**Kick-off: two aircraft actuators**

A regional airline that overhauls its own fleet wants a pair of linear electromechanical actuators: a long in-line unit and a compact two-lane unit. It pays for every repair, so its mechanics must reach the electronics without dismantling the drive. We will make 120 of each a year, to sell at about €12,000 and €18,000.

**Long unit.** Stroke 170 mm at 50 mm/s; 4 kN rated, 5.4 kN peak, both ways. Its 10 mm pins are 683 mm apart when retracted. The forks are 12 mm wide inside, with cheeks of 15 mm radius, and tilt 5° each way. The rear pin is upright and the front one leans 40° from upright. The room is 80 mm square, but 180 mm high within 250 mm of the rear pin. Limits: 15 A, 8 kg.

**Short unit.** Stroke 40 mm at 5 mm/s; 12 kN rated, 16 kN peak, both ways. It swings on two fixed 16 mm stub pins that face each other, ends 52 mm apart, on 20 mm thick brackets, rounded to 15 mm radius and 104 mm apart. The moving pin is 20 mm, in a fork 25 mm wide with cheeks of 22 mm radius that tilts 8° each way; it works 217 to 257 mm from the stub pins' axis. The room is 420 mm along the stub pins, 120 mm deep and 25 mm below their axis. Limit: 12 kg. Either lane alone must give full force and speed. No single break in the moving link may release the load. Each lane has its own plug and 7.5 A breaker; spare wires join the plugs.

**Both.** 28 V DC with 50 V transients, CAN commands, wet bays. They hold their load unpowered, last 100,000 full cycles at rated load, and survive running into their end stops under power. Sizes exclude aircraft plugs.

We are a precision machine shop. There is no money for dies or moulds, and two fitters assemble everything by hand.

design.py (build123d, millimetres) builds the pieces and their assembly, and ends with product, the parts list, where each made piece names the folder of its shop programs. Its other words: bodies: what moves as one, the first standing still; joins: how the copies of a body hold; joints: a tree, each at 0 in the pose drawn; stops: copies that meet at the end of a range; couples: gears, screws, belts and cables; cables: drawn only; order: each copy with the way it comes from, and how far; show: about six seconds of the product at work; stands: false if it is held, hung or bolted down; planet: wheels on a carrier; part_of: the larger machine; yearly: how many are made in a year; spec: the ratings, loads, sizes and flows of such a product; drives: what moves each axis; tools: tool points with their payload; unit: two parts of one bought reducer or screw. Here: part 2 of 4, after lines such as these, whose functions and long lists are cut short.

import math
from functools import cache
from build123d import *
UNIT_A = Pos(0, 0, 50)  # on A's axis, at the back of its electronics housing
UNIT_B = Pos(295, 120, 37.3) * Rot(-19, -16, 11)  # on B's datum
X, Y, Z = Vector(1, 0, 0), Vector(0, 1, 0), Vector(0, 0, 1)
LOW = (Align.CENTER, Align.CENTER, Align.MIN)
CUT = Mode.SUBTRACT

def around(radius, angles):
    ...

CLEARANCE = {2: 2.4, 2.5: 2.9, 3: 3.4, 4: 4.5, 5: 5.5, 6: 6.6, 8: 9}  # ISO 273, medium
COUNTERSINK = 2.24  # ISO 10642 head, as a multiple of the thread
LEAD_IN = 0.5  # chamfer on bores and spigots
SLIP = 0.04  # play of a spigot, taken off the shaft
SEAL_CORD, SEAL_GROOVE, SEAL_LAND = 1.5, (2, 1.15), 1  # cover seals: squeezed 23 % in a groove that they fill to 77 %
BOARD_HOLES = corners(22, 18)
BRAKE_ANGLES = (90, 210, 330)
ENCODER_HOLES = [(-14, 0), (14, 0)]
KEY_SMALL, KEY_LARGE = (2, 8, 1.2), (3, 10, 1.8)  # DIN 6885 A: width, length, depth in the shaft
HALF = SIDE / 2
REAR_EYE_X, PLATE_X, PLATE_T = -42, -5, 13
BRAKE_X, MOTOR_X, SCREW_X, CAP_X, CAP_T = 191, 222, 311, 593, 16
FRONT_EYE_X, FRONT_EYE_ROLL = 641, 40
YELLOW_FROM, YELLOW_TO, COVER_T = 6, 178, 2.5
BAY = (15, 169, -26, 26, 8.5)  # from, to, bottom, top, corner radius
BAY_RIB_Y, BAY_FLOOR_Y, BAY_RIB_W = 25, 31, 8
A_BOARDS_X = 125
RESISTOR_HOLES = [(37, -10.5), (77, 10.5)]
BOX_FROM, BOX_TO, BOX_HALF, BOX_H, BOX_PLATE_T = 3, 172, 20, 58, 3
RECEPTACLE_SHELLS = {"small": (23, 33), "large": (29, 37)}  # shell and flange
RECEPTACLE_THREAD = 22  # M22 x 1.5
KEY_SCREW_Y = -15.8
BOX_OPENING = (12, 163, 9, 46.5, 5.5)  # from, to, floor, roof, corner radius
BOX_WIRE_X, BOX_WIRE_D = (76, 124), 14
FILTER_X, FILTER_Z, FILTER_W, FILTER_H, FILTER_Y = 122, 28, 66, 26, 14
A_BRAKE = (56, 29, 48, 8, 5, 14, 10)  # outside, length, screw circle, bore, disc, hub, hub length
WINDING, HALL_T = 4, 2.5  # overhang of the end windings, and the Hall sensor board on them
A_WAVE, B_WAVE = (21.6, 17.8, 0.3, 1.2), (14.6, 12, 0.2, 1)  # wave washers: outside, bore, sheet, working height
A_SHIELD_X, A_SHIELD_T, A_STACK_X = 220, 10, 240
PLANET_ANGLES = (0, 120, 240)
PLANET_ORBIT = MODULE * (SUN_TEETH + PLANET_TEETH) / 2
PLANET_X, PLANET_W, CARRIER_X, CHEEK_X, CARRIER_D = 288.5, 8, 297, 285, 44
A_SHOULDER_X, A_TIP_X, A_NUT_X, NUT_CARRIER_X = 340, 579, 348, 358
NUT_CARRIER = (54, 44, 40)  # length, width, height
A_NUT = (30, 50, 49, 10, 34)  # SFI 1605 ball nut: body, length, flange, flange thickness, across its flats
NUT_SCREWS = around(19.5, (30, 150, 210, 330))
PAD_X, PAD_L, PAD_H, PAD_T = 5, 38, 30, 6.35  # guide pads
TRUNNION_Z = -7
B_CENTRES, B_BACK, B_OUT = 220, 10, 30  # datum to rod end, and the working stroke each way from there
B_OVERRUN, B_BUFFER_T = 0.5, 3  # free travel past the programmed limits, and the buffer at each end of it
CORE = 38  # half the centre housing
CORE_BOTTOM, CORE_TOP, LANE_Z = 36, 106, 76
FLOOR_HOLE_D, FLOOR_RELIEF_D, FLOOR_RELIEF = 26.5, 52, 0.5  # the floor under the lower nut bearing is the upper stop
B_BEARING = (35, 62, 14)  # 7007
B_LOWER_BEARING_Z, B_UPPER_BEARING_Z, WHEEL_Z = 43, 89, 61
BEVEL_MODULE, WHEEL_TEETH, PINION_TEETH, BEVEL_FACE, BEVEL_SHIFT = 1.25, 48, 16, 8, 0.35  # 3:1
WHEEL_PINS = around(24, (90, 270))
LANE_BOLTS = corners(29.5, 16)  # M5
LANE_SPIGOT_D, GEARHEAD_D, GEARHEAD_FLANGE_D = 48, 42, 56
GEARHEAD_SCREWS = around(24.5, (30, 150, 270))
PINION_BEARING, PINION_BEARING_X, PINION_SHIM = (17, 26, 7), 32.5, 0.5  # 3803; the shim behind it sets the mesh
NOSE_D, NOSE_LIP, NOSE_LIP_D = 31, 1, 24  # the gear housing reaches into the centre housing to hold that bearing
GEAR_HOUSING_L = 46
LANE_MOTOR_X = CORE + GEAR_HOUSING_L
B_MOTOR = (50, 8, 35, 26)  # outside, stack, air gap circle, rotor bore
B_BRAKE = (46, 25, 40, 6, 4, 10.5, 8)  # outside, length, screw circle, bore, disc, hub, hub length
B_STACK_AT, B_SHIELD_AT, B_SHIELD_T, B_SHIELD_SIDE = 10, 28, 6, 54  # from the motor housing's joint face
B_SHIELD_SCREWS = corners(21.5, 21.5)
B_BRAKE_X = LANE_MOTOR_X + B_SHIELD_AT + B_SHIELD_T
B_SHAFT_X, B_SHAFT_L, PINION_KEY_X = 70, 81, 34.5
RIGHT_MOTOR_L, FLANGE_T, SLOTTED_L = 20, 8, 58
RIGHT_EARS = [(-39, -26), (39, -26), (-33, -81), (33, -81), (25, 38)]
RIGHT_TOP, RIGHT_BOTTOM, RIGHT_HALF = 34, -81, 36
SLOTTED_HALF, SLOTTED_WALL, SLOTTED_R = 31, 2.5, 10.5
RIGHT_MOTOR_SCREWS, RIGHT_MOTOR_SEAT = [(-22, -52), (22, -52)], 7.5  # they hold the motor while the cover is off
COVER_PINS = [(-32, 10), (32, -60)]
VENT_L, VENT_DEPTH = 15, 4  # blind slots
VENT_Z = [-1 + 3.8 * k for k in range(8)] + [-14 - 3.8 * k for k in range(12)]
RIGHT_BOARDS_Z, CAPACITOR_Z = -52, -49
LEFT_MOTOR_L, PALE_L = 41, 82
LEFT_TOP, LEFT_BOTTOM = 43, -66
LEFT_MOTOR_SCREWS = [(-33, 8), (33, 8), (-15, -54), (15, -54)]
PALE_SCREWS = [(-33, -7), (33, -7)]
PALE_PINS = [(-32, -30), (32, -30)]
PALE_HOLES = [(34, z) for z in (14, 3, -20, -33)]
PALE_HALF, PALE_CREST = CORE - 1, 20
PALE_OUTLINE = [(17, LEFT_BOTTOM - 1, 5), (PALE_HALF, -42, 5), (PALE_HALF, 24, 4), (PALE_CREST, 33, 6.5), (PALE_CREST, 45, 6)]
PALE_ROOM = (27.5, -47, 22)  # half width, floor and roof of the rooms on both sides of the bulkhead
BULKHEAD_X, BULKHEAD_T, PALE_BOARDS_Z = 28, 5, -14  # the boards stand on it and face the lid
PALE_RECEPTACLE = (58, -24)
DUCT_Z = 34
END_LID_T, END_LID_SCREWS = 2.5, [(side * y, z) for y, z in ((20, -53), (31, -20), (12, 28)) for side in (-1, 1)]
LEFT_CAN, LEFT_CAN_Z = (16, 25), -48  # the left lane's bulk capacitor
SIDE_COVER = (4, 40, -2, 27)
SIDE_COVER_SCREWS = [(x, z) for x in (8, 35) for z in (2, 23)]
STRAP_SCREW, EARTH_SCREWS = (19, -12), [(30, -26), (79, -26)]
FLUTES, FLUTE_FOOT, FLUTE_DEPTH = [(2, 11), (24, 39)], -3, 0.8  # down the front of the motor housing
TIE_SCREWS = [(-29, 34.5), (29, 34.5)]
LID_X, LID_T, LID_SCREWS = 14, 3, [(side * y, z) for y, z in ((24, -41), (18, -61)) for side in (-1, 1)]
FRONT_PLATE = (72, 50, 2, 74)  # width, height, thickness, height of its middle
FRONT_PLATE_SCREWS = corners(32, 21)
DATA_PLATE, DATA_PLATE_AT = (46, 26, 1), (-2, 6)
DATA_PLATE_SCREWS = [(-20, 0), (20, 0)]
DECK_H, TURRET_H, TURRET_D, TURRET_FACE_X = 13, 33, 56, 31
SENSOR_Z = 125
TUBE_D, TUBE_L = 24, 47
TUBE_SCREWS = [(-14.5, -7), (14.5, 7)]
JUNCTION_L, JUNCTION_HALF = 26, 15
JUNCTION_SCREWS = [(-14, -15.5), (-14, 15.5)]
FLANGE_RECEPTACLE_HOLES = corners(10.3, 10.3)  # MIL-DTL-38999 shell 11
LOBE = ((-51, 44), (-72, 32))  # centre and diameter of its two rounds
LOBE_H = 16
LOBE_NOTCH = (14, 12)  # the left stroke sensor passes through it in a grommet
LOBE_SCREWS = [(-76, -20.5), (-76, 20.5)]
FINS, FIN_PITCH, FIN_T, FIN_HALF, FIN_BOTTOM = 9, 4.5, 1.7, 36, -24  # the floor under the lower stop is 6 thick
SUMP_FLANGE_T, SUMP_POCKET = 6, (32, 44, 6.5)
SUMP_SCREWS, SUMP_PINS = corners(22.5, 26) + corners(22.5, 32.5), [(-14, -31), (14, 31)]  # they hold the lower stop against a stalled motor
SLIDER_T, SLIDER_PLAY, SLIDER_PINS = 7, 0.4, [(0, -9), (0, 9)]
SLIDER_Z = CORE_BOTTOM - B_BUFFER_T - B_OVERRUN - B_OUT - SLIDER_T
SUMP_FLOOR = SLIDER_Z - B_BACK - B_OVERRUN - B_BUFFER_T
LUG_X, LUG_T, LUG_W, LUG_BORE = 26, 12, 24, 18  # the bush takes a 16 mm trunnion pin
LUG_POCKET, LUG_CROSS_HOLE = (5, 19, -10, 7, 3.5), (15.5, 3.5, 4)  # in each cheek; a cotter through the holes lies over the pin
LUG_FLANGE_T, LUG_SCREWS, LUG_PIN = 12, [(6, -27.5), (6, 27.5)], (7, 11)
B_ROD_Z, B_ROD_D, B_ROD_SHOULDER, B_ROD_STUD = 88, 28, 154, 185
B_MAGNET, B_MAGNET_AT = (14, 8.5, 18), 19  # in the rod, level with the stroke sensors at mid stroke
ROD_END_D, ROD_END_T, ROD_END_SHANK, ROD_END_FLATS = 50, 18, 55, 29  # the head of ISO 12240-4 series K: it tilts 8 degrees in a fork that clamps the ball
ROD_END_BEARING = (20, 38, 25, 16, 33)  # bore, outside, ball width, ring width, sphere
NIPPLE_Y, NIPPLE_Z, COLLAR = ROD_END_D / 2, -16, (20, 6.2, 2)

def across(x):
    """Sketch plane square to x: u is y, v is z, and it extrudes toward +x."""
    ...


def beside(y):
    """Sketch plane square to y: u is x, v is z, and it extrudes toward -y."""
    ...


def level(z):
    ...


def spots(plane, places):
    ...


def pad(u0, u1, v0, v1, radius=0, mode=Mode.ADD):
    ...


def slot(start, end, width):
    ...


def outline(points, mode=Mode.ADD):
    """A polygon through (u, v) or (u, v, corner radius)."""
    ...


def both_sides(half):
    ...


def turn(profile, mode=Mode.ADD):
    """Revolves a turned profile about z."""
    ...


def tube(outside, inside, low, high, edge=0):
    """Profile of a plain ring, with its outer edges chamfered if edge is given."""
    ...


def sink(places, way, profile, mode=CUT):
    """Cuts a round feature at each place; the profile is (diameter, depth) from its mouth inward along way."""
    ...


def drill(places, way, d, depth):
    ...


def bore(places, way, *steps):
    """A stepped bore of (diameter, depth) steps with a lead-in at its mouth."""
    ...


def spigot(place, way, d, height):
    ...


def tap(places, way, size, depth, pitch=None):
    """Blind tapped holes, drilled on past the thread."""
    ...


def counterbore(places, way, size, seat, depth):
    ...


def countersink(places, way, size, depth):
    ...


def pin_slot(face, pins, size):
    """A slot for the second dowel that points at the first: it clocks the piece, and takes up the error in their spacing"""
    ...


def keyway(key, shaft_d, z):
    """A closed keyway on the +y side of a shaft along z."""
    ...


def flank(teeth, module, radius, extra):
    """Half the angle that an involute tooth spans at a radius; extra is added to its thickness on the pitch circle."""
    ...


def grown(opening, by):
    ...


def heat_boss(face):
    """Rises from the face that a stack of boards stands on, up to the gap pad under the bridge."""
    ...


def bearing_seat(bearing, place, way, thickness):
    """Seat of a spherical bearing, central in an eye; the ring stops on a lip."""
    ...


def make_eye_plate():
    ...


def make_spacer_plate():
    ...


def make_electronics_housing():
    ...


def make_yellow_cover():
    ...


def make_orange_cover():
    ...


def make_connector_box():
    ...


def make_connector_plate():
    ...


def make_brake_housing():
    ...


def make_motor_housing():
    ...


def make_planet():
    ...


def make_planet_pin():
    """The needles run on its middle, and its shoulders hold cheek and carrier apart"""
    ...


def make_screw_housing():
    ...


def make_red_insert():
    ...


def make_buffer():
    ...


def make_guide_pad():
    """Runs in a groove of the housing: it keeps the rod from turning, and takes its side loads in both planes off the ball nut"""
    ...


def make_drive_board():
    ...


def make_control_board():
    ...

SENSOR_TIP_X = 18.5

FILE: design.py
def make_finned_sump():
    depth, half = CORE_BOTTOM - FIN_BOTTOM, (FINS - 1) * FIN_PITCH / 2 + FIN_T / 2
    with BuildPart() as part:
        with BuildSketch(across(-half)):
            outline(both_sides([(FIN_HALF, -depth, 14), (FIN_HALF, 0)]))
        extrude(amount=2 * half)
        for k in range(FINS - 1):  # gaps between the fins, round the core
            with BuildSketch(across(-half + FIN_T + k * FIN_PITCH)):
                pad(-FIN_HALF, FIN_HALF, -depth, -SUMP_FLANGE_T)
                pad(11 - FIN_HALF, FIN_HALF - 11, -depth - 1, 0, mode=CUT)
            extrude(amount=FIN_PITCH - FIN_T, mode=CUT)
        with BuildSketch():
            Rectangle(2 * LUG_X - 1, 2 * FIN_HALF)
        extrude(amount=-SUMP_FLANGE_T)
        with BuildSketch():  # the slider runs in it, and its floor carries the lower buffer
            RectangleRounded(*SUMP_POCKET)
        extrude(amount=SUMP_FLOOR - CORE_BOTTOM, mode=CUT)
        chamfer(part.faces().sort_by(Axis.Z)[-1].inner_wires()[0].edges(), LEAD_IN)
        drill(spots(level(0), SUMP_SCREWS), -Z, CLEARANCE[3], SUMP_FLANGE_T)
        drill(spots(level(0), SUMP_PINS[:1]), -Z, 3, 3.5)
        pin_slot(level(0), SUMP_PINS, 3)
    return part.part


def make_slider():
    """Keeps the screw from turning and meets both buffers"""
    with BuildPart() as part:
        with BuildSketch():
            RectangleRounded(SUMP_POCKET[0] - SLIDER_PLAY, SUMP_POCKET[1] - SLIDER_PLAY, SUMP_POCKET[2] + 1.5)
        extrude(amount=SLIDER_T)
        chamfer(part.faces().sort_by(Axis.Z)[0].edges(), LEAD_IN)
        countersink([(0, 0, 0)], Z, 8, SLIDER_T)
        drill(spots(level(SLIDER_T), SLIDER_PINS[:1]), -Z, 3, 3)
        pin_slot(level(SLIDER_T), SLIDER_PINS, 3)
    return part.part


def make_stop_buffer():
    """Bonded to the centre housing's underside and to the sump's floor, with room to bulge all round"""
    with BuildPart() as part:
        with BuildSketch():
            RectangleRounded(SUMP_POCKET[0] - 1.5, SUMP_POCKET[1] - 1.5, SUMP_POCKET[2])
            Circle(FLOOR_HOLE_D / 2, mode=CUT)
        extrude(amount=B_BUFFER_T)
    return part.part


def make_lug():
    """A plate with a bush, and outside it a cradle. Each lug is slid onto the aircraft's stub pin; the unit is then lowered onto both and screwed to them."""
    cheek, top, bottom, floor = 22, 12, -24, TRUNNION_Z - 11
    with BuildPart() as part:
        with BuildSketch(across(0)):
            outline(both_sides([(cheek, bottom, 13), (cheek, top), (15, top, 4.5), (15, CORE_BOTTOM - LUG_FLANGE_T, 4.5), (33.5, CORE_BOTTOM - LUG_FLANGE_T), (33.5, CORE_BOTTOM)]))
        extrude(amount=LUG_T)
        with BuildSketch(across(LUG_T)):
            outline([(cheek, bottom, 13), (cheek, top), (13, top), (10, floor, 10.5), (-10, floor, 10.5), (-13, top), (-cheek, top), (-cheek, bottom, 13)])
        extrude(amount=LUG_W - LUG_T)
        for side in (-1, 1):
            with BuildSketch(beside(side * cheek)):
                pad(*LUG_POCKET)
            extrude(amount=side * 2.5, mode=CUT)
        drill([(LUG_CROSS_HOLE[0], -cheek, LUG_CROSS_HOLE[1])], Y, LUG_CROSS_HOLE[2], 2 * cheek)
        bore([(0, 0, TRUNNION_Z)], X, (LUG_BORE, LUG_T))
        drill(spots(level(CORE_BOTTOM), LUG_SCREWS), -Z, CLEARANCE[6], LUG_FLANGE_T)
        drill([(*LUG_PIN, CORE_BOTTOM)], -Z, 4, 5.5)
    return part.part


def make_front_plate():
    width, height, thickness, _ = FRONT_PLATE
    with BuildPart() as part:
        with BuildSketch():
            RectangleRounded(width, height, 2)
            with Locations(*FRONT_PLATE_SCREWS):
                Circle(CLEARANCE[3] / 2, mode=CUT)
        extrude(amount=thickness)
        drill([(DATA_PLATE_AT[0] + u, DATA_PLATE_AT[1] + v, 0) for u, v in DATA_PLATE_SCREWS], Z, 2, thickness)  # tapped through
    return part.part


def make_data_plate():
    with BuildPart() as part:
        with BuildSketch():
            RectangleRounded(*DATA_PLATE[:2], 2.5)
            with Locations(*DATA_PLATE_SCREWS):
                Circle(CLEARANCE[2] / 2, mode=CUT)
        extrude(amount=DATA_PLATE[2])
    return part.part


def gearhead_seat():
    """What both gear housings have inside"""
    spigot((0, 0, 0), -X, LANE_SPIGOT_D, 2)
    seat = LANE_MOTOR_X - PINION_BEARING_X
    spigot((0, 0, 0), -X, NOSE_D, seat + NOSE_LIP - GEAR_HOUSING_L)
    bore([(GEAR_HOUSING_L, 0, 0)], -X, (GEARHEAD_FLANGE_D, 6.5), (GEARHEAD_D, seat - PINION_BEARING[2] - PINION_SHIM / 2), (PINION_BEARING[1], seat), (NOSE_LIP_D, seat + NOSE_LIP))
    tap(spots(across(GEAR_HOUSING_L - 6.5), GEARHEAD_SCREWS), -X, 3, 7)
    counterbore(spots(across(GEAR_HOUSING_L), LANE_BOLTS), -X, 5, 9, GEAR_HOUSING_L)


def motor_seat():
    """What both motor housings have inside"""
    spigot((0, 0, 0), -X, GEARHEAD_FLANGE_D, 2)
    bore([(B_SHIELD_AT, 0, 0)], -X, (B_MOTOR[0] + 0.05, B_SHIELD_AT - B_STACK_AT), (B_MOTOR[0] - 2.4, B_SHIELD_AT - 5), (15, B_SHIELD_AT), (12, B_SHIELD_AT + 2))
    tap(spots(across(B_SHIELD_AT), B_SHIELD_SCREWS), -X, 3, 7)
    with BuildSketch(across(B_SHIELD_AT), mode=Mode.PRIVATE) as notch:  # the motor's leads leave here
        pad(-4.5, 4.5, -36, -20, 4)
    extrude(notch.sketch, amount=RIGHT_MOTOR_L - B_SHIELD_AT, mode=CUT)


@cache
def right_flange():
    """The outline that the right lane's three housings share, with their screw ears."""
    with BuildSketch() as flange:
        outline([(RIGHT_HALF, 20, 6), (30.5, 25.5, 3.5), (30.5, 43.5, 5.5), (19.5, 43.5, 5.5), (19.5, RIGHT_TOP, 3.5), (-24, RIGHT_TOP, 6), (-RIGHT_HALF, 22, 6)]
                + both_sides([(-RIGHT_HALF, -20.5, 3.5), (-45, -20.5, 5.5), (-45, -31.5, 5.5), (-RIGHT_HALF, -31.5, 3.5), (-RIGHT_HALF, -73, 3.5), (-39, -77, 5), (-39, -87, 5.5), (-29, -87, 4), (-24, RIGHT_BOTTOM, 3.5)]))
    return flange.sketch


def make_right_gear_housing():
    flange_x = GEAR_HOUSING_L - FLANGE_T
    with BuildPart() as part:
        with BuildSketch(across(0)):
            outline(both_sides([(20, -RIGHT_TOP, 6), (RIGHT_HALF, -18, 6), (RIGHT_HALF, 18, 6), (20, RIGHT_TOP, 6)]))
        extrude(amount=flange_x)
        with BuildSketch(across(flange_x)):
            add(right_flange())
        extrude(amount=FLANGE_T)
        gearhead_seat()
        drill(spots(across(flange_x), RIGHT_EARS + RIGHT_MOTOR_SCREWS), X, 4, FLANGE_T)  # tapped through
        drill([(flange_x, 0, CAPACITOR_Z)], X, 12, FLANGE_T)  # tapped through, M12 x 1
        tap([(GEAR_HOUSING_L - 6 + u, y, RIGHT_TOP) for u, y in JUNCTION_SCREWS], -Z, 3, 6.5)
    return part.part


def make_right_motor_housing():
    with BuildPart() as part:
        with BuildSketch(across(0)):
            add(right_flange())
        extrude(amount=RIGHT_MOTOR_L)
        with BuildSketch(across(RIGHT_MOTOR_L)):  # carries the end shield inside the cover
            RectangleRounded(B_SHIELD_SIDE, B_SHIELD_SIDE, 6)
        extrude(amount=B_SHIELD_AT - RIGHT_MOTOR_L)
        with BuildSketch(across(0)):  # window for the leads
            pad(-16, 16, RIGHT_BOARDS_Z + 8, RIGHT_BOARDS_Z + 20, 5.5)
        extrude(amount=RIGHT_MOTOR_L, mode=CUT)
        heat_boss(across(RIGHT_MOTOR_L).shift_origin((RIGHT_MOTOR_L, 0, RIGHT_BOARDS_Z)))
        with BuildSketch(across(0)):  # duct from the junction block round the motor
            with BuildLine():
                CenterArc((0, 0), 31, 85, -170)
            trace(line_width=5)
            pad(1, 9, 29, 40, 2.5)
            pad(0, 12, -38, -29, 2.5)
            pad(-7, 7, CAPACITOR_Z - 7, -38, 2.5)
        extrude(amount=9.5, mode=CUT)
        motor_seat()
        drill(spots(across(0), RIGHT_EARS), X, CLEARANCE[4], RIGHT_MOTOR_L)
        counterbore(spots(across(RIGHT_MOTOR_L), RIGHT_MOTOR_SCREWS), -X, 4, RIGHT_MOTOR_SEAT, RIGHT_MOTOR_L)
        drill(spots(across(RIGHT_MOTOR_L), COVER_PINS), -X, 3, 3)
        tap([(RIGHT_MOTOR_L, y, RIGHT_BOARDS_Z + z) for y, z in BOARD_HOLES], -X, 3, 7)
    return part.part


def make_slotted_cover():
    top, bottom, wall = RIGHT_TOP - 1, RIGHT_BOTTOM + 1, SLOTTED_WALL
    with BuildPart() as part:
        with BuildSketch(across(FLANGE_T)):
            pad(-SLOTTED_HALF, SLOTTED_HALF, bottom, top, SLOTTED_R)
        extrude(amount=SLOTTED_L - FLANGE_T)
        fillet(part.faces().sort_by(Axis.X)[-1].edges(), 3)
        with BuildSketch(across(0)):
            add(right_flange())
        extrude(amount=FLANGE_T)
        with BuildSketch(across(0)):
            pad(wall - SLOTTED_HALF, SLOTTED_HALF - wall, bottom + wall, top - wall, SLOTTED_R - wall)
        extrude(amount=SLOTTED_L - VENT_L - 3, mode=CUT)
        with BuildSketch(across(0)):  # a wall stays behind the slots, so that they shed heat and let no water in
            pad(VENT_DEPTH + 1.5 - SLOTTED_HALF, SLOTTED_HALF - VENT_DEPTH - 1.5, bottom + wall, top - wall, 10.5)
        extrude(amount=SLOTTED_L - wall - 1, mode=CUT)
        for side in (-1, 1):
            with BuildSketch(beside(side * (SLOTTED_HALF - VENT_DEPTH))):
                for z in VENT_Z:
                    slot((SLOTTED_L - VENT_L, z), (SLOTTED_L + 2, z), 2.2)
            extrude(amount=-side * VENT_DEPTH, mode=CUT)
        drill(spots(across(0), RIGHT_EARS), X, CLEARANCE[4], FLANGE_T)
        drill(spots(across(0), COVER_PINS[:1]), X, 3, 3.5)
        pin_slot(across(0), COVER_PINS, 3)
    return part.part


LEFT_LOWER = [(22, LEFT_BOTTOM, 4), (CORE, -31, 4)]
LEFT_OUTLINE = both_sides(LEFT_LOWER + [(CORE, 28, 4), (26, LEFT_TOP, 4)])
LOBE_HOLES = [(-x - CORE, -y) for x, y in LOBE_SCREWS]


def make_left_gear_housing():
    step = LID_X + LID_T
    with BuildPart() as part:
        with BuildSketch(across(0)):
            outline(LEFT_OUTLINE)
        extrude(amount=GEAR_HOUSING_L)
        with BuildSketch(across(0)):  # flange for the two screws into the top cap
            outline(both_sides([(CORE, 0), (CORE, LEFT_TOP - 6), (CORE - 6, LEFT_TOP)]))
        extrude(amount=6)
        with BuildSketch(level(30.5)):
            for side in (-1, 1):
                pad(6, 33, side * 23, side * 45, 2.5)
        extrude(amount=15, mode=CUT)
        with BuildSketch(across(0)):  # clears the lug
            pad(-CORE, CORE, LEFT_BOTTOM, -33)
        extrude(amount=step, mode=CUT)
        sink([(step, 0, LEFT_CAN_Z)], X, [(LEFT_CAN[0] + 1, 0), (LEFT_CAN[0] + 1, LEFT_CAN[1] + 1), (8, LEFT_CAN[1] + 1), (8, GEAR_HOUSING_L)])  # holds the capacitor
        with BuildSketch(beside(CORE)):  # pocket behind the side cover
            pad(13, 30, 1, 11, 3.5)
        extrude(amount=8, mode=CUT)
        with BuildSketch(level(DUCT_Z - 3.5)):  # duct under the lobe
            pad(22, GEAR_HOUSING_L + 5, -4.5, 4.5, 4)
        extrude(amount=15, mode=CUT)
        gearhead_seat()
        drill(spots(across(0), TIE_SCREWS), X, CLEARANCE[4], 6)
        drill(spots(across(GEAR_HOUSING_L), TIE_SCREWS), -X, 4, GEAR_HOUSING_L - 33)  # for their driver
        tap(spots(across(GEAR_HOUSING_L), LEFT_MOTOR_SCREWS), -X, 4, 8.2)
        tap(spots(across(step), LID_SCREWS), X, 3, 6)
        tap(spots(beside(CORE), SIDE_COVER_SCREWS), -Y, 3, 4.8)
        tap(spots(beside(CORE), [STRAP_SCREW, EARTH_SCREWS[0]]), -Y, 3, 4.8)
        tap(spots(level(LEFT_TOP), LOBE_HOLES), -Z, 3, 6)
    return part.part


def make_left_motor_housing():
    step = 19
    with BuildPart() as part:
        with BuildSketch(across(0)):
            outline(LEFT_OUTLINE)
        extrude(amount=step)
        with BuildSketch(across(step)):
            outline(both_sides(LEFT_LOWER + [(CORE, 26, 4), (22, 34, 6.5), (19, 50, 7)]))
        extrude(amount=LEFT_MOTOR_L - step)
        with BuildSketch(across(LEFT_MOTOR_L)):  # room for end shield and brake
            pad(-28, 28, -38, 28, 6.5)
            pad(-4.5, 4.5, LEFT_CAN_Z - 4.5, -30, 4)
        extrude(amount=B_SHIELD_AT - LEFT_MOTOR_L, mode=CUT)
        motor_seat()
        with BuildSketch(beside(CORE)):
            for x0, x1 in FLUTES:
                pad(x0, x1, FLUTE_FOOT, LEFT_TOP, 2.5)
        extrude(amount=FLUTE_DEPTH, mode=CUT)
        drill([(0, 0, LEFT_CAN_Z)], X, 8, B_SHIELD_AT)  # for the capacitor's leads
        drill([(0, 0, DUCT_Z)], X, 6.5, LEFT_MOTOR_L)
        counterbore(spots(across(LEFT_MOTOR_L), LEFT_MOTOR_SCREWS), -X, 4, 8, LEFT_MOTOR_L)
        tap(spots(across(LEFT_MOTOR_L), PALE_SCREWS), -X, 4, 8.2)
        drill(spots(across(LEFT_MOTOR_L), PALE_PINS), -X, 4, 5)
        tap([(EARTH_SCREWS[1][0] - GEAR_HOUSING_L, CORE, EARTH_SCREWS[1][1])], -Y, 3, 6)
    return part.part


def make_end_block():
    half, crest, flange, (room, floor, roof), deck = PALE_HALF, PALE_CREST, 5, PALE_ROOM, BULKHEAD_X + BULKHEAD_T
    with BuildPart() as part:
        with BuildSketch(across(0)):
            outline(both_sides(PALE_OUTLINE))
        extrude(amount=PALE_L)
        chamfer(part.faces().sort_by(Axis.X)[-1].edges(), 2)
        with BuildSketch(across(0)):  # room for brake and encoder
            outline(both_sides([(room, floor, 8.5), (room, roof, 8.5), (10, roof, 3), (10, 39, 8.5)]))
        extrude(amount=BULKHEAD_X, mode=CUT)
        with BuildSketch(across(deck)):  # room for boards and desiccant
            outline(both_sides([(14, -60, 8.5), (14, floor, 3), (room, floor, 8.5), (room, roof, 8.5)]))
        extrude(amount=PALE_L - deck, mode=CUT)
        with BuildSketch(across(BULKHEAD_X)):  # the leads and their plugs pass these windows
            for z in (floor + 6, roof - 6):
                slot((-10, z), (10, z), 11)
        extrude(amount=BULKHEAD_T, mode=CUT)
        heat_boss(across(deck).shift_origin((deck, 0, PALE_BOARDS_Z)))
        for side, scallops in ((1, [(flange, 25), (50, 66)]), (-1, [(flange, 25)])):
            with BuildSketch(beside(side * (half - 8))):
                for x0, x1 in scallops:
                    pad(x0, x1, -21, 7, 3.5)
            extrude(amount=-side * 8, mode=CUT)
            with BuildSketch(beside(side * (crest - 1.5))):  # a rib stands between two shallow panels
                for x0, x1 in ((3, 35), (56, 77)):
                    pad(x0, x1, 37.2, 50, 2.5)
            extrude(amount=-side * 1.5, mode=CUT)
        drill(spots(across(0), PALE_SCREWS), X, CLEARANCE[4], flange)
        drill(spots(across(PALE_L), PALE_SCREWS), -X, 4.8, PALE_L - 25)  # the driver passes here
        drill(spots(across(0), PALE_PINS[:1]), X, 4, 5.5)
        pin_slot(across(0), PALE_PINS, 4)
        drill([(deck, y, PALE_BOARDS_Z + z) for y, z in BOARD_HOLES], -X, 3, BULKHEAD_T)  # tapped through
        tap(spots(across(PALE_L), END_LID_SCREWS), -X, 3, 6.3)
        tap(spots(beside(half), PALE_HOLES), -Y, 4, 5.5)
        drill([(PALE_RECEPTACLE[0], -half, PALE_RECEPTACLE[1])], Y, 16, 12)
        tap([(PALE_RECEPTACLE[0] + u, -half, PALE_RECEPTACLE[1] + v) for u, v in FLANGE_RECEPTACLE_HOLES], Y, 2.5, 6.3)
    return part.part


def make_side_cover():
    with BuildPart() as part:
        with BuildSketch():
            pad(-SIDE_COVER[1], -SIDE_COVER[0], *SIDE_COVER[2:], 3)
            with Locations(*[(-u, v) for u, v in SIDE_COVER_SCREWS]):
                Circle(CLEARANCE[3] / 2, mode=CUT)
        extrude(amount=2)
    return part.part


def make_bonding_tag():
    with BuildPart() as part:
        with BuildSketch():
            outline([(-11, -6, 2), (4, -6, 1), (4, 3.5, 1), (18, 3.5, 1), (18, 8.5, 1), (-11, 8.5, 2)])
            Circle(CLEARANCE[3] / 2, mode=CUT)
        extrude(amount=2)
    return part.part


def make_desiccant_lid():
    """Closes the end block; with it off, the pack is changed and the boards are reached"""
    with BuildPart() as part:
        with BuildSketch():
            outline(both_sides(PALE_OUTLINE))
            offset(amount=-2)
        extrude(amount=END_LID_T)
        countersink(spots(level(END_LID_T), END_LID_SCREWS), -Z, 3, END_LID_T)
    return part.part


def make_capacitor_lid():
    with BuildPart() as part:
        with BuildSketch():
            outline(both_sides([(22, LEFT_BOTTOM, 4), (CORE - 1, -33.5, 1.5)]))
            with Locations(*LID_SCREWS):
                Circle(CLEARANCE[3] / 2, mode=CUT)
        extrude(amount=LID_T)
    return part.part


def lobe_outline(inset):
    (x0, d0), (x1, d1) = LOBE
    r0, r1 = d0 / 2 - inset, d1 / 2 - inset
    lean = math.asin((r0 - r1) / (x0 - x1))
    for x, r in ((x0, r0), (x1, r1)):
        with Locations((x - x0, 0)):
            Circle(r)
    upper = [(x - x0 - r * math.sin(lean), r * math.cos(lean)) for x, r in ((x0, r0), (x1, r1))]
    outline(upper + [(u, -v) for u, v in reversed(upper)])


def make_lobe_cover():
    ears = [(x - LOBE[0][0], y) for x, y in LOBE_SCREWS]
    with BuildPart() as part:
        with BuildSketch():
            lobe_outline(0)
        extrude(amount=LOBE_H)
        chamfer(part.faces().sort_by(Axis.Z)[-1].edges(), 1.5)
        with BuildSketch():
            slot(*ears, 8)
        extrude(amount=3)
        with BuildSketch():  # covers the left stroke sensor
            lobe_outline(2.5)
            pad(0, 30, -LOBE_NOTCH[0] / 2, LOBE_NOTCH[0] / 2)
        extrude(amount=LOBE_NOTCH[1], mode=CUT)
        drill(spots(level(0), ears), Z, CLEARANCE[3], 3)
    return part.part


def make_sensor_grommet():
    """As cut: the lobe cover squeezes its webs by a fifth"""
    with BuildPart() as part:
        with BuildSketch():
            RectangleRounded(LOBE_NOTCH[0] + 1, LOBE_NOTCH[1] + 0.8, 0.5)
            Circle(3.8, mode=CUT)
        extrude(amount=4)
    return part.part


TUBE_FLANGE_T, TUBE_SPIGOT = 6, (20, 6)
SENSOR_TUBE = [(16, 0), (42, 0), (42, TUBE_FLANGE_T), (TUBE_D, TUBE_FLANGE_T), (TUBE_D, TUBE_L), (TUBE_SPIGOT[0] - 0.06, TUBE_L), (TUBE_SPIGOT[0] - 0.06, TUBE_L + TUBE_SPIGOT[1], LEAD_IN), (16, TUBE_L + TUBE_SPIGOT[1])]


def make_sensor_tube():
    with BuildPart() as part:
        turn(SENSOR_TUBE)
        with BuildSketch():  # the flange keeps a rim and two ears
            Circle(25)
            Circle(TUBE_D / 2 + 1.5, mode=CUT)
            with Locations(Rot(0, 0, math.degrees(math.atan2(TUBE_SCREWS[1][1], TUBE_SCREWS[1][0])))):
                SlotCenterToCenter(2 * math.hypot(*TUBE_SCREWS[1]), 8.5, mode=CUT)
        extrude(amount=TUBE_FLANGE_T, mode=CUT)
        drill(spots(level(0), TUBE_SCREWS), Z, CLEARANCE[3], TUBE_FLANGE_T)
    return part.part


def make_junction_block():
    half, foot = JUNCTION_HALF, 2.5
    with BuildPart() as part:
        with BuildSketch(across(0)):
            outline(both_sides([(half, -half), (half, half, 5)]))
        extrude(amount=JUNCTION_L)
        with BuildSketch(level(-half)):
            outline([(0, -half), (0, half), (-6, half, 3.5), (-10, 19, 3), (-30, 19, 3), (-30, -19, 3), (-10, -19, 3), (-6, -half, 3.5)])
        extrude(amount=foot)
        bore([(0, 0, 0)], X, (TUBE_SPIGOT[0], TUBE_SPIGOT[1] + 0.5), (16, JUNCTION_L))
        with BuildSketch(level(-half)):  # opens into the motor housing's duct
            pad(5, 19, -4, 9, 6.2)
        extrude(amount=half, mode=CUT)
        drill(spots(level(-half), JUNCTION_SCREWS), Z, CLEARANCE[3], foot)
        tap(spots(across(JUNCTION_L), FLANGE_RECEPTACLE_HOLES), -X, 2.5, 6.3)
    return part.part


def make_lane_shield():
    """Carries a lane's rear bearing; its back is the brake's friction face"""
    with BuildPart() as part:
        with BuildSketch():
            RectangleRounded(B_SHIELD_SIDE, B_SHIELD_SIDE, 6)
        extrude(amount=B_SHIELD_T)
        spigot((0, 0, 0), -Z, B_MOTOR[0] + 0.05, 2)
        bore([(0, 0, -2)], Z, (15, 5 + B_WAVE[3]), (12, B_SHIELD_T + 2))
        drill(spots(level(0), B_SHIELD_SCREWS), Z, CLEARANCE[3], B_SHIELD_T)
        drill(spots(level(-2), around(B_BRAKE[2] / 2, BRAKE_ANGLES)), Z, 3, B_SHIELD_T + 2)  # tapped through
    return part.part


B_BEARING_X = (LANE_MOTOR_X, LANE_MOTOR_X + B_SHIELD_AT - 2)
HUB_X, HUB_L, HUB_BORE = LANE_MOTOR_X + B_STACK_AT - 2, B_MOTOR[1] + 6, 8
B_SHAFT_END_D, HUB_SEAT_D = 5.98, HUB_BORE + 0.03  # the bearings slip over the ends; each bearing and the hub is pressed up to a shoulder
B_SHAFT = [(p[0], p[1] - B_SHAFT_X, *p[2:]) for p in [
    (0, B_SHAFT_X), (B_SHAFT_END_D, B_SHAFT_X, 0.4), (B_SHAFT_END_D, B_BEARING_X[0] - 0.5), (6, B_BEARING_X[0] - 0.5), (6, B_BEARING_X[0] + 5), (HUB_SEAT_D, B_BEARING_X[0] + 5, 0.3),
    (HUB_SEAT_D, HUB_X + HUB_L), (11, HUB_X + HUB_L), (11, HUB_X + HUB_L + 2), (HUB_SEAT_D, HUB_X + HUB_L + 2), (HUB_SEAT_D, B_BEARING_X[1]), (6, B_BEARING_X[1]),
    (6, B_BEARING_X[1] + 5.5), (B_SHAFT_END_D, B_BEARING_X[1] + 5.5), (B_SHAFT_END_D, B_SHAFT_X + B_SHAFT_L, 0.4), (0, B_SHAFT_X + B_SHAFT_L)]]
B_KEY_X = (B_SHAFT_X + 6, B_BRAKE_X + B_BRAKE[6] / 2)
ROTOR_HUB = [(HUB_BORE, 0, 0.3), (B_MOTOR[3] - 0.03, 0, LEAD_IN), (B_MOTOR[3] - 0.03, HUB_L - 2), (29, HUB_L - 2), (29, HUB_L), (HUB_BORE, HUB_L, 0.3)]


def make_lane_shaft():
    with BuildPart() as part:
        turn(B_SHAFT)
        for x in B_KEY_X:  # for gearhead and brake
            keyway(KEY_SMALL, 6, x - B_SHAFT_X)
    return part.part


def make_rotor_hub():
    with BuildPart() as part:
        turn(ROTOR_HUB)
    return part.part


B_ROD_L, B_STUD_L = B_ROD_SHOULDER - B_ROD_Z, B_ROD_STUD - B_ROD_Z
B_ROD = [(0, 0), (B_ROD_D - 0.05, 0, 1), (B_ROD_D - 0.05, B_ROD_L, 1), (17.6, B_ROD_L), (17.6, B_ROD_L + 3), (20, B_ROD_L + 3), (20, B_STUD_L, 1.2), (0, B_STUD_L)]
B_SCREW_STUD, B_ROD_SOCKET, B_TIE_DEPTH, TIE_BOLT_L = 16, 18.5, 50, 140


def make_output_rod():
    with BuildPart() as part:
        turn(B_ROD)
        tap([(0, 0, 0)], Z, 16, B_ROD_SOCKET, 1.5)  # takes the ball screw
        drill([(0, 0, 0)], Z, 14.5, B_MAGNET_AT + B_MAGNET[2])  # holds the magnet
        tap([(0, 0, 0)], Z, 8, B_TIE_DEPTH)  # takes the tie bolt, the second load path
    return part.part


ROD_END_SOCKET = 22.5


def make_rod_end():
    r, shank = ROD_END_D / 2, 16
    with BuildPart() as part:
        with BuildSketch(across(-ROD_END_T / 2)):
            outline(both_sides([(shank, -ROD_END_SHANK - 6), (shank, -33, 12), (r, -24, 14), (r, r, r)]))
        extrude(amount=ROD_END_T)
        fillet([e for f in part.faces().filter_by(Axis.X) for e in f.edges() if e.center().Z > -ROD_END_SHANK - 5.9], 4)
        with BuildSketch(level(-ROD_END_SHANK)):  # spanner flats
            Rectangle(ROD_END_FLATS, 20)
        extrude(amount=28)
        split(bisect_by=level(-ROD_END_SHANK))
        bearing_seat(ROD_END_BEARING, (ROD_END_T / 2, 0, 0), -X, ROD_END_T)
        tap([(0, 0, -ROD_END_SHANK)], Z, 20, ROD_END_SOCKET, 1.5)
        for side in (-1, 1):  # grease ways to the bearing
            sink([(0, side * NIPPLE_Y, NIPPLE_Z)], Y * -side, [(6, 0), (6, 5.5), (5, 5.5), (5, 8), (3.2, 8), (3.2, NIPPLE_Y)])
    return part.part


def make_red_collar():
    with BuildPart() as part:
        turn(tube(COLLAR[0], COLLAR[1], 0, COLLAR[2]))
    return part.part


# ---- Bought parts, modelled simply to their sizes
SOCKET_HEAD = {2.5: (4.5, 2), 3: (5.5, 2.5), 4: (7, 3), 5: (8.5, 4), 6: (10, 5)}  # ISO 4762: head, key
PAN_HEAD = {2: (4, 1.6), 2.5: (5, 2.1), 3: (5.6, 2.4)}  # ISO 7045: head, height
SMALL_KEY = {2.5: 1.5, 3: 2, 4: 2.5, 8: 5}  # ISO 10642


def hexagon(flats, z, height, mode=Mode.ADD):
    with BuildSketch(level(z), mode=Mode.PRIVATE) as shape:
        RegularPolygon(flats / 2, 6, major_radius=False)
    extrude(shape.sketch, amount=height, mode=mode)


@cache
def turned(*profile):
    with BuildPart() as part:
        turn(list(profile))
    return part.part


@cache
def socket_screw(d, length):
    head, key = SOCKET_HEAD[d]
    with BuildPart() as part:
        turn([(0, -length), (d, -length, 0.12 * d), (d, 0), (head, 0), (head, d, 0.08 * d), (0, d)])
        hexagon(key, 0.45 * d, d, CUT)
    return part.part


@cache
def flat_screw(d, length):
    head = COUNTERSINK * d
    with BuildPart() as part:
        turn([(0, -length), (d, -length, 0.1 * d), (d, (d - head) / 2), (head, 0), (0, 0)])
        hexagon(SMALL_KEY[d], 0, -0.44 * d, CUT)
    return part.part


@cache
def pan_screw(d, length):
    head, height = PAN_HEAD[d]
    with BuildPart() as part:
        turn([(0, -length), (d, -length, 0.12 * d), (d, 0), (head, 0), (head, 0.45 * height), (0.85 * head, 0.8 * height), (0.58 * head, height), (0, height)])
        with BuildSketch(level(height)):
            Rectangle(0.5 * head, 0.12 * head)
            Rectangle(0.12 * head, 0.5 * head)
        extrude(amount=-0.55 * height, mode=CUT)
    return part.part


@cache
def set_screw(d, length):
    with BuildPart() as part:
        turn([(0, -length), (d, -length, 0.12 * d), (d, 0), (0, 0)])
        hexagon(d / 2, 0, -0.58 * d, CUT)
    return part.part


@cache
def thin_nut(d, flats, height):
    with BuildPart() as part:
        hexagon(flats, 0, height)
        turn([(d, 0), (flats, 0), (1.2 * flats, 0.06 * flats), (1.2 * flats, height - 0.06 * flats), (flats, height), (d, height)], Mode.INTERSECT)
    return part.part


@cache
def slotted_nut(d, outside, height):
    with BuildPart() as part:
        turn(tube(outside, d, 0, height, 0.4))
        with PolarLocations(outside / 2, 4):
            Box(2.6, 3.5, height, align=LOW, mode=CUT)
    return part.part


def dowel(d, length):
    return turned((0, 0), (d, 0, 0.1 * d), (d, length, 0.1 * d), (0, length))


@cache
def wave_washer(sizes):
    """Three waves, at their working height."""
    outside, inside, sheet, height = sizes
    angles, wave = range(0, 360, 10), (height - sheet) / 2
    rims = [Edge.make_spline([(u, v, wave * (1 + math.cos(math.radians(3 * a)))) for a, (u, v) in zip(angles, around(d / 2, angles))], periodic=True) for d in (inside, outside)]
    with BuildPart() as part:
        extrude(Face.make_surface_from_curves(*rims), amount=sheet, dir=Z)
    return part.part

def cover_seal(opening):
    """An O-ring laid round an opening. Its cord is drawn free: the squeeze lies half in the groove's floor and half in the cover."""
    with BuildSketch(level(-SEAL_GROOVE[1] / 2)) as loop:
        pad(*grown(opening, SEAL_LAND + SEAL_GROOVE[0] / 2))
    path = loop.sketch.wire()
    with BuildPart() as part:
        with BuildSketch(Plane(path @ 0, z_dir=path % 0)):
            Circle(SEAL_CORD / 2)
        sweep(path=path)
    return part.part


def make_wire_grommet():
    """Lines a hole through the box's floor and the housing under it."""
    low, high, bore_d = BAY[3] - HALF, BOX_OPENING[2], BOX_WIRE_D - 3
    return turned((bore_d, low - 1.5, 0.5), (BOX_WIRE_D + 2, low - 1.5, 0.8), (BOX_WIRE_D + 2, low), (BOX_WIRE_D, low), (BOX_WIRE_D, high), (BOX_WIRE_D + 3, high), (BOX_WIRE_D + 3, high + 1.5), (bore_d, high + 1.5, 0.5))


@cache
def block(sizes, thickness):
    with BuildPart() as part:
        with BuildSketch():
            pad(*sizes)
        extrude(amount=thickness)
    return part.part


def make_rod_end_locknut():
    with BuildPart() as part:
        add(thin_nut(20, 30, 10))
        for a, (u, v) in zip(range(0, 360, 60), around(14.5, range(0, 360, 60))):  # a lock-wire hole across each corner
            along = Y.rotate(Axis.Z, a)
            drill([Vector(u, v, 5) - along * 7], along, 1.6, 14)
    return part.part


@cache
def parallel_key(key):
    with BuildPart() as part:
        with BuildSketch():
            SlotOverall(key[1], key[0])
        extrude(amount=key[0])
    return part.part


@cache
def standoff(length):
    with BuildPart() as part:
        hexagon(5.5, 0, length)
        sink([(0, 0, 0)], -Z, [(3, 0), (3, 5.7), (2.4, 6)], Mode.ADD)
        drill([(0, 0, length)], -Z, 3, min(length - 1, 7))
    return part.part


def inner_ring(d, outside, width):
    rim, track = d + 0.32 * (outside - d), d + 0.18 * (outside - d)
    return turned((d, 0), (rim, 0), (rim, 0.3 * width), (track, 0.3 * width), (track, 0.7 * width), (rim, 0.7 * width), (rim, width), (d, width))


def outer_ring(d, outside, width):
    """With its balls and seals."""
    balls, inside, race = (d + share * (outside - d) for share in (0.2, 0.36, 0.75))
    low, high = 0.3 * width + 0.1, 0.7 * width - 0.1
    return turned((race, 0), (outside, 0, 0.25), (outside, width, 0.25), (race, width), (race, width - 0.3), (inside, width - 0.3),
                  (inside, high), (balls, high), (balls, low), (inside, low), (inside, 0.3), (race, 0.3))


@cache
def make_needles():
    with BuildPart() as part:
        with Locations((0, 0, 0.7)):
            Cylinder(4, PLANET_W - 1.4, align=LOW)
            Cylinder(3.5, PLANET_W - 1.4, align=LOW, mode=CUT)
            with PolarLocations(3.745, 12):
                Cylinder(0.735, PLANET_W - 1.4, align=LOW)
    return part.part


def make_needle_cup():
    return turned((7, 0), (10, 0, 0.3), (10, PLANET_W, 0.3), (7, PLANET_W), (7, PLANET_W - 0.5), (9, PLANET_W - 0.5), (9, 0.5), (7, 0.5))


@cache
def spherical_ring(bearing):
    _, outside, _, width, sphere = bearing
    with BuildPart() as part:
        turn(tube(outside, 1, -width / 2, width / 2, 0.3))
        Sphere(sphere / 2 + 0.03, mode=CUT)
    return part.part


def make_rod_end_ring():
    _, outside, _, width, _ = ROD_END_BEARING
    with BuildPart() as part:
        add(spherical_ring(ROD_END_BEARING))
        for side in (-1, 1):  # the V-groove in each face
            turn([(outside - 4.5, side * width / 2), (outside - 3, side * (width / 2 - 0.8)), (outside - 1.5, side * width / 2)], CUT)
    return part.part


@cache
def spherical_ball(bearing):
    d, _, width, _, sphere = bearing
    with BuildPart() as part:
        Sphere(sphere / 2)
        turn(tube(2 * sphere, d, -width / 2, width / 2), Mode.INTERSECT)
    return part.part


@cache
def stator_stack(motor):
    outside, stack, gap, _ = motor
    with BuildPart() as part:
        with BuildSketch():
            Circle(outside / 2)
            Circle(gap / 2, mode=CUT)
            with PolarLocations(gap / 2 + 3.6, 12):
                Circle(1.9, mode=CUT)
        extrude(amount=stack)
    return part.part


@cache
def stator_windings(motor):
    outside, stack, gap, _ = motor
    with BuildPart() as part:
        turn(tube(outside - 3.2, gap + 2.6, -WINDING, 0, 0.8))
        turn(tube(outside - 3.2, gap + 2.6, stack, stack + WINDING, 0.8))
        turn(tube(outside - 6, gap + 4, stack + WINDING, stack + WINDING + HALL_T))  # Hall sensor board
        with PolarLocations(gap / 2 + 3.6, 12):
            Cylinder(1.8, stack, align=LOW)
    return part.part


@cache
def rotor_ring(motor):
    _, stack, gap, inside = motor
    with BuildPart() as part:
        with BuildSketch(level(-2)):
            Circle(gap / 2 - 0.6)
            Circle(inside / 2, mode=CUT)
            with PolarLocations(gap / 2 - 0.6, 10):
                Rectangle(4, 0.6, mode=CUT)  # between the magnets
        extrude(amount=stack + 4)
    return part.part


@cache
def brake_body(brake):
    outside, length, circle, _, disc, hub, _ = brake
    screws = spots(level(0), around(circle / 2, BRAKE_ANGLES))
    with BuildPart() as part:
        turn([(hub + 1, disc + 2.65), (outside, disc + 2.65), (outside, length, 0.5), (hub + 1, length)])
        sink(screws, Z, [(5, 0), (5, disc + 3)], Mode.ADD)
        drill(screws, Z, 3.2, length)
        drill(spots(level(length), ENCODER_HOLES), -Z, 2.5, 6)
    return part.part


@cache
def brake_armature(brake):
    outside, _, circle, _, disc, hub, _ = brake
    with BuildPart() as part:
        turn(tube(outside - 1, hub + 1, disc, disc + 2.5))
        drill(spots(level(disc), around(circle / 2, BRAKE_ANGLES)), Z, 5.4, 2.5)
    return part.part


@cache
def brake_rotor(brake):
    _, _, circle, d, disc, hub, hub_length = brake
    with BuildPart() as part:
        turn([(d, 0), (circle - 7, 0), (circle - 7, disc), (hub, disc), (hub, hub_length), (d, hub_length)])
        with BuildSketch():
            pad(-1, 1, 0, d / 2 + 1)
        extrude(amount=hub_length, mode=CUT)
    return part.part


@cache
def make_encoder_reader():
    with BuildPart() as part:
        with BuildSketch():
            slot(*ENCODER_HOLES, 6)
        extrude(amount=2)
        Cylinder(11, 8, align=LOW)
        Cylinder(7.3, 8, align=LOW, mode=CUT)
        drill(spots(level(0), ENCODER_HOLES), Z, 2.7, 2)
    return part.part


A_DRIVE_END, A_JOURNAL_X = 13, CARRIER_X + 13
A_SCREW_KEY_X = CARRIER_X + A_DRIVE_END / 2


def make_ball_screw_a():
    """Its z = 0 is the shoulder that the thrust bearings seat on."""
    end, journal, tip = CARRIER_X - A_SHOULDER_X, A_JOURNAL_X - A_SHOULDER_X, A_TIP_X - A_SHOULDER_X
    with BuildPart() as part:
        turn([(0, end), (10, end, 0.5), (10, journal), (12, journal, 0.4), (12, 0), (16, 0, 0.5), (16, tip, 0.5), (10 - SLIP, tip), (10 - SLIP, tip + 10, 0.5), (0, tip + 10)])
        keyway(KEY_LARGE, 10, A_SCREW_KEY_X - A_SHOULDER_X)
    return part.part


def make_ball_nut_a():
    body, length, flange, thickness, flats = A_NUT
    with BuildPart() as part:
        Cylinder(flange / 2, thickness, align=LOW)
        Box(flange, flats, thickness, align=LOW, mode=Mode.INTERSECT)
        turn([(0, thickness), (body - 0.02, thickness), (body - 0.02, length, 0.8), (0, length)])
        drill([(0, 0, 0)], Z, 16, length)
        counterbore(spots(level(0), NUT_SCREWS), Z, 4, 4.5, thickness)
    return part.part


B_SCREW_Z = SLIDER_Z + SLIDER_T
B_SCREW_L, B_NUT_Z = B_ROD_Z - B_SCREW_Z, B_LOWER_BEARING_Z
B_SCREW_TAIL = 5  # left plain, so that the ball track ends beyond the slider's dowels
B_TRACK_L = B_ROD_Z - B_BACK - 2 - B_NUT_Z


def make_ball_screw_b():
    with BuildPart() as part:
        turn([(8.5, 0), (25, 0, 0.8), (25, B_SCREW_L, 0.5), (16, B_SCREW_L), (16, B_SCREW_L + B_SCREW_STUD, 1), (8.5, B_SCREW_L + B_SCREW_STUD)])
        drill(spots(level(0), SLIDER_PINS), Z, 3, 3.5)
    return part.part


def make_ball_nut_b():
    """A driven nut with a journal at each end and a flange for the bevel wheel."""
    lower, flange, upper = (z - B_NUT_Z for z in (B_LOWER_BEARING_Z + B_BEARING[2], WHEEL_Z, B_UPPER_BEARING_Z))
    with BuildPart() as part:
        turn([(25, 0), (35, 0, 0.5), (35, lower), (42, lower), (42, lower + 1), (54, lower + 1), (54, flange), (40, flange), (40, upper, 0.5), (35, upper),
              (35, upper + B_BEARING[2], 0.5), (B_ROD_D + 1.5, upper + B_BEARING[2]), (B_ROD_D + 1.5, B_TRACK_L), (25, B_TRACK_L)])
        drill(spots(level(flange), WHEEL_PINS), -Z, 3, 3)
    return part.part


def bevel_gear(teeth, mate, shift, phase, back):
    """A straight bevel gear with its apex at the origin; back is the blank's profile from the heel round to the bore."""
    cone = math.atan2(teeth, mate)
    reach = BEVEL_MODULE * math.hypot(teeth, mate) / 2
    virtual_r, toe = reach * math.tan(cone), 1 - BEVEL_FACE / reach
    root, tip = -(1.25 - shift) * BEVEL_MODULE, (1 + shift) * BEVEL_MODULE
    base = virtual_r * (math.cos(math.radians(20)) - 1)

    def at(height, across_tooth=0.0, along=1.0):
        return Vector(reach * math.sin(cone) + height * math.cos(cone), across_tooth, reach * math.cos(cone) - height * math.sin(cone)) * along

    side = []
    for height in (root - 0.3, *(max(root, base) + (tip - max(root, base)) * k / 3 for k in range(4))):
        radius = virtual_r + height
        angle = flank(2 * virtual_r / BEVEL_MODULE, BEVEL_MODULE, radius, 2 * shift * BEVEL_MODULE * math.tan(math.radians(20)) - 0.1)
        side.append((radius * math.cos(angle) - virtual_r, radius * math.sin(angle)))
    section = side + [(height, -width) for height, width in reversed(side)]
    tooth = Solid.make_loft([Wire.make_polygon([at(*p, along) for p in section]) for along in (toe, 1)], ruled=True)
    front, heel = at(root, 0, toe - 0.01), at(root, 0, 1.01)
    with BuildPart() as part:
        turn([(back[-1][0], front.Z), (2 * front.X, front.Z), (2 * heel.X, heel.Z), (2 * heel.X, back[0][1]), *back])
        add([tooth.rotate(Axis.Z, (k + phase) * 360 / teeth) for k in range(teeth)])
    return part.part


def make_bevel_wheel():
    with BuildPart() as part:
        add(bevel_gear(WHEEL_TEETH, PINION_TEETH, -BEVEL_SHIFT, 0, [(40, LANE_Z - WHEEL_Z)]))
        drill(spots(level(LANE_Z - WHEEL_Z), WHEEL_PINS), -Z, 3, 3.3)
    return part.part


def make_bevel_pinion():
    shoulder, hub, width = PINION_BEARING_X, PINION_BEARING[0] + 0.01, PINION_BEARING[2]  # the hub is ground to 17 m5
    with BuildPart() as part:
        add(bevel_gear(PINION_TEETH, WHEEL_TEETH, BEVEL_SHIFT, 0.5, [(19.5, shoulder - 1), (19.5, shoulder), (hub, shoulder), (hub, shoulder + width, 0.3), (8, shoulder + width)]))
        with BuildSketch(level(shoulder + width)):
            pad(-KEY_LARGE[0] / 2, KEY_LARGE[0] / 2, 0, 5.4)
        extrude(amount=-KEY_LARGE[1] - 1, mode=CUT)
    return part.part


GEARHEAD_X, GEARHEAD_L, GEARHEAD_FLANGE_T = CORE + 2, 41.5, 4


def make_gearhead_case():
    neck = GEARHEAD_L - GEARHEAD_FLANGE_T
    with BuildPart() as part:
        turn([(8.2, 0), (GEARHEAD_D - 0.03, 0, 0.5), (GEARHEAD_D - 0.03, neck), (GEARHEAD_FLANGE_D - 0.4, neck), (GEARHEAD_FLANGE_D - 0.4, GEARHEAD_L), (12.2, GEARHEAD_L),
              (12.2, neck), (34, neck), (34, 8), (8.2, 8)])
        countersink(spots(level(GEARHEAD_L), GEARHEAD_SCREWS), -Z, 3, GEARHEAD_FLANGE_T)
    return part.part


def make_gearhead_output():
    with BuildPart() as part:
        turn([(0, -16), (8, -16, 0.5), (8, 8.2), (33.6, 8.2), (33.6, 27), (0, 27)])
        keyway(KEY_LARGE, 8, PINION_KEY_X - GEARHEAD_X)  # gearheads of this size come with a key 3 wide in their shaft of 8
    return part.part


def make_gearhead_input():
    with BuildPart() as part:
        turn([(0, 27.2), (33.6, 27.2), (33.6, 37.3), (12, 37.3), (12, GEARHEAD_L), (6, GEARHEAD_L), (6, 29.5), (0, 29.5)])
        with BuildSketch(level(29.5)):
            pad(-1, 1, 0, 4)
        extrude(amount=12, mode=CUT)
    return part.part


def round_receptacle(size):
    shell, flange = RECEPTACLE_SHELLS[size]
    with BuildPart() as part:
        turn([(0, -11), (RECEPTACLE_THREAD, -11, 0.8), (RECEPTACLE_THREAD, 0), (flange, 0), (flange, 2.5, 0.6), (flange - 6, 2.5), (flange - 6, 6, 1), (shell - 3, 6), (shell - 3, 9), (shell, 10.5),
              (shell, 14), (shell - 1.5, 14.5), (shell - 1.5, 16), (shell, 16.5), (shell, 23, 0.8), (shell - 4, 23), (shell - 4, 10), (0, 10)])
        with BuildSketch():  # the key screw stands in this notch
            slot((0, KEY_SCREW_Y), (0, -25), 5.4)
        extrude(amount=6, mode=CUT)
        sink([(0, 0, 10)] + spots(level(10), around(shell / 4, range(0, 360, 60))), Z, [(1.6, 0), (1.6, 7)], Mode.ADD)
    return part.part


def make_flange_receptacle():
    with BuildPart() as part:
        with BuildSketch():
            RectangleRounded(26.5, 26.5, 3)
        extrude(amount=2.5)
        turn([(0, -6), (15.6, -6, 0.5), (15.6, 0), (22, 0), (22, 12), (19, 12), (19, 19), (16, 19), (16, 9), (0, 9)])
        drill(spots(level(0), FLANGE_RECEPTACLE_HOLES), Z, CLEARANCE[2.5], 2.5)
    return part.part


def make_dust_cap():
    """Its lanyard is looped round the button on its crown, and stays behind as the cap turns."""
    return turned((19, -7), (25, -7, 1), (25, 2, 1), (10, 2), (10, 2.5), (5, 2.5), (5, 4), (9, 4), (9, 5, 0.4), (0, 5), (0, 0.3), (19, 0.3))


def make_breather():
    with BuildPart() as part:
        hexagon(14, 0, 5)
        turn([(0, -6), (8, -6, 0.5), (8, 2), (11, 2), (11, 13, 1), (0, 13)])
        drill([(0, 0, -6)], Z, 4, 16)
    return part.part


def make_load_resistor():
    middle = sum(x for x, _ in RESISTOR_HOLES) / 2
    with BuildPart() as part:
        with BuildSketch():
            Rectangle(50, 29)
            with Locations(*[(x - middle, z) for x, z in RESISTOR_HOLES]):
                Circle(1.6, mode=CUT)
        extrude(amount=2.5)
        Box(50, 14, 16, align=LOW)
    return part.part


def make_grease_nipple():
    with BuildPart() as part:
        hexagon(7, 0, 3)
        turn([(1.5, -5.5), (6, -5.5, 0.5), (6, 3), (4.5, 4), (4.5, 6), (6.5, 7.5), (6.5, 8.5), (4, 10.5), (1.5, 10.5)])
    return part.part


# ---- Places
def on(spot, way):
    """Stands a part on a spot, with its z along way."""
    return Location(Plane(Vector(spot), z_dir=way))


def row(unit, plane, places, flip=False):
    """A part at each place of a plane; flip turns it over."""
    return [unit * on(p, plane.z_dir * (-1 if flip else 1)) for p in spots(plane, places)]


def fore(x):
    """On the x axis, the part's z along +x and its y up."""
    return across(x).location


def aft(x):
    return Plane((x, 0, 0), -Y, -X).location


def key_in(shaft_d, key, x):
    return Pos(x, 0, shaft_d / 2 - key[2])


def point(unit, *at):
    return [round(v, 4) for v in (unit * Pos(*at)).position]


def way(unit, along):
    return [round(v, 6) for v in (unit * Pos(along)).position - unit.position]


def up(z):
    return Pos(0, 0, z)


BOX = UNIT_A * up(HALF)
BOX_LID = BOX * up(BOX_H)
LONG = UNIT_A * Pos(SCREW_X, 0, 0)
SLEDGE = UNIT_A * Pos(NUT_CARRIER_X, 0, 0)
PADS = [SLEDGE * Pos(PAD_X, 0, 0) * Rot(turn_x, 0, 0) * beside(-NUT_CARRIER[1] / 2).location for turn_x in (0, 180)]
REAR_EYE = UNIT_A * Pos(REAR_EYE_X, 0, 0)
FRONT_EYE = UNIT_A * Rot(FRONT_EYE_ROLL, 0, 0) * Pos(FRONT_EYE_X, 0, 0)
PLANETS = [UNIT_A * fore(PLANET_X) * Rot(0, 0, a) * Pos(PLANET_ORBIT, 0, 0) for a in PLANET_ANGLES]
FILTER = BOX * Pos(FILTER_X, 0, FILTER_Z) * beside(FILTER_Y - 2).location
RIGHT, LEFT = LANES = [UNIT_B * up(LANE_Z), UNIT_B * up(LANE_Z) * Rot(0, 0, 180)]
LUGS = [UNIT_B * Rot(0, 0, a) * Pos(LUG_X, 0, 0) for a in (0, 180)]
COVER_X, PALE_X = LANE_MOTOR_X + RIGHT_MOTOR_L, LANE_MOTOR_X + LEFT_MOTOR_L
BRAKES = [UNIT_A * aft(A_SHIELD_X) * Rot(0, 0, 180)] + [lane * fore(B_BRAKE_X) for lane in LANES]
ENCODERS = [brake * up(size[1]) for brake, size in zip(BRAKES, (A_BRAKE, B_BRAKE, B_BRAKE))]
STACKS = [UNIT_A * Pos(A_BOARDS_X, 0, 0) * beside(BAY_RIB_Y).location, RIGHT * up(RIGHT_BOARDS_Z) * fore(COVER_X), LEFT * up(PALE_BOARDS_Z) * fore(PALE_X + BULKHEAD_X + BULKHEAD_T)]
END_LID = LEFT * fore(PALE_X + PALE_L)
FRONT = UNIT_B * up(FRONT_PLATE[3]) * beside(-CORE).location
LABEL = FRONT * Pos(*DATA_PLATE_AT, FRONT_PLATE[2])
FLANK = UNIT_B * Pos(-CORE, 0, LANE_Z) * beside(-CORE).location
SENSOR_AXIS = UNIT_B * up(SENSOR_Z)
JUNCTION = SENSOR_AXIS * Pos(TURRET_FACE_X + TUBE_L, 0, 0)
SOCKETS = [JUNCTION * fore(JUNCTION_L), LEFT * Pos(PALE_X + PALE_RECEPTACLE[0], 0, PALE_RECEPTACLE[1]) * beside(1 - CORE).location]
ROD_END = UNIT_B * up(B_CENTRES)
COLLARS = [ROD_END * on((0, side * NIPPLE_Y, NIPPLE_Z), Y * side) for side in (-1, 1)]
BEARING_608, BEARING_6802, BEARING_696, BEARING_7201 = (8, 22, 7), (15, 24, 5), (6, 15, 5), (12, 32, 10)
PROBE_L, B_SENSOR_X, B_SENSOR_L = 278, SENSOR_TIP_X + 3.5, 26

if __name__ == "__main__":
    guide_pad, planet, red_insert, buffer, lug, red_collar = make_guide_pad(), make_planet(), make_red_insert(), make_buffer(), make_lug(), make_red_collar()
    drive_board, control_board, large_receptacle, flange_receptacle, dust_cap = make_drive_board(), make_control_board(), round_receptacle("large"), make_flange_receptacle(), make_dust_cap()
    lane_shield, lane_shaft, rotor_hub, bevel_pinion, grease_nipple = make_lane_shield(), make_lane_shaft(), make_rotor_hub(), make_bevel_pinion(), make_grease_nipple()
    planet_pin, stop_buffer = make_planet_pin(), make_stop_buffer()
    gearhead_case, gearhead_output, gearhead_input = make_gearhead_case(), make_gearhead_output(), make_gearhead_input()
    assembly = Compound(children=[
        UNIT_A * Pos(PLATE_X, 0, 0) * make_eye_plate(),  # Eye plate-1
        UNIT_A * fore(PLATE_X) * make_spacer_plate(),  # Spacer plate-1
        UNIT_A * make_electronics_housing(),  # Electronics housing-1
        UNIT_A * beside(COVER_T - HALF).location * make_yellow_cover(),  # Yellow cover-1
        UNIT_A * beside(COVER_T - HALF).location * cover_seal(BAY),  # Yellow cover seal-1
        BOX * make_connector_box(),  # Connector box-1
        BOX * beside(COVER_T - BOX_HALF).location * make_orange_cover(),  # Orange cover-1
        BOX * beside(COVER_T - BOX_HALF).location * cover_seal(BOX_OPENING),  # Orange cover seal-1
        *[BOX * Pos(x, 0, 0) * make_wire_grommet() for x in BOX_WIRE_X],  # Wire grommet
        BOX_LID * make_connector_plate(),  # Connector plate-1
        UNIT_A * Pos(BRAKE_X, 0, 0) * make_brake_housing(),  # Brake housing-1
        UNIT_A * Pos(MOTOR_X, 0, 0) * make_motor_housing(),  # Motor housing-1
        LONG * make_screw_housing(),  # Screw housing-1
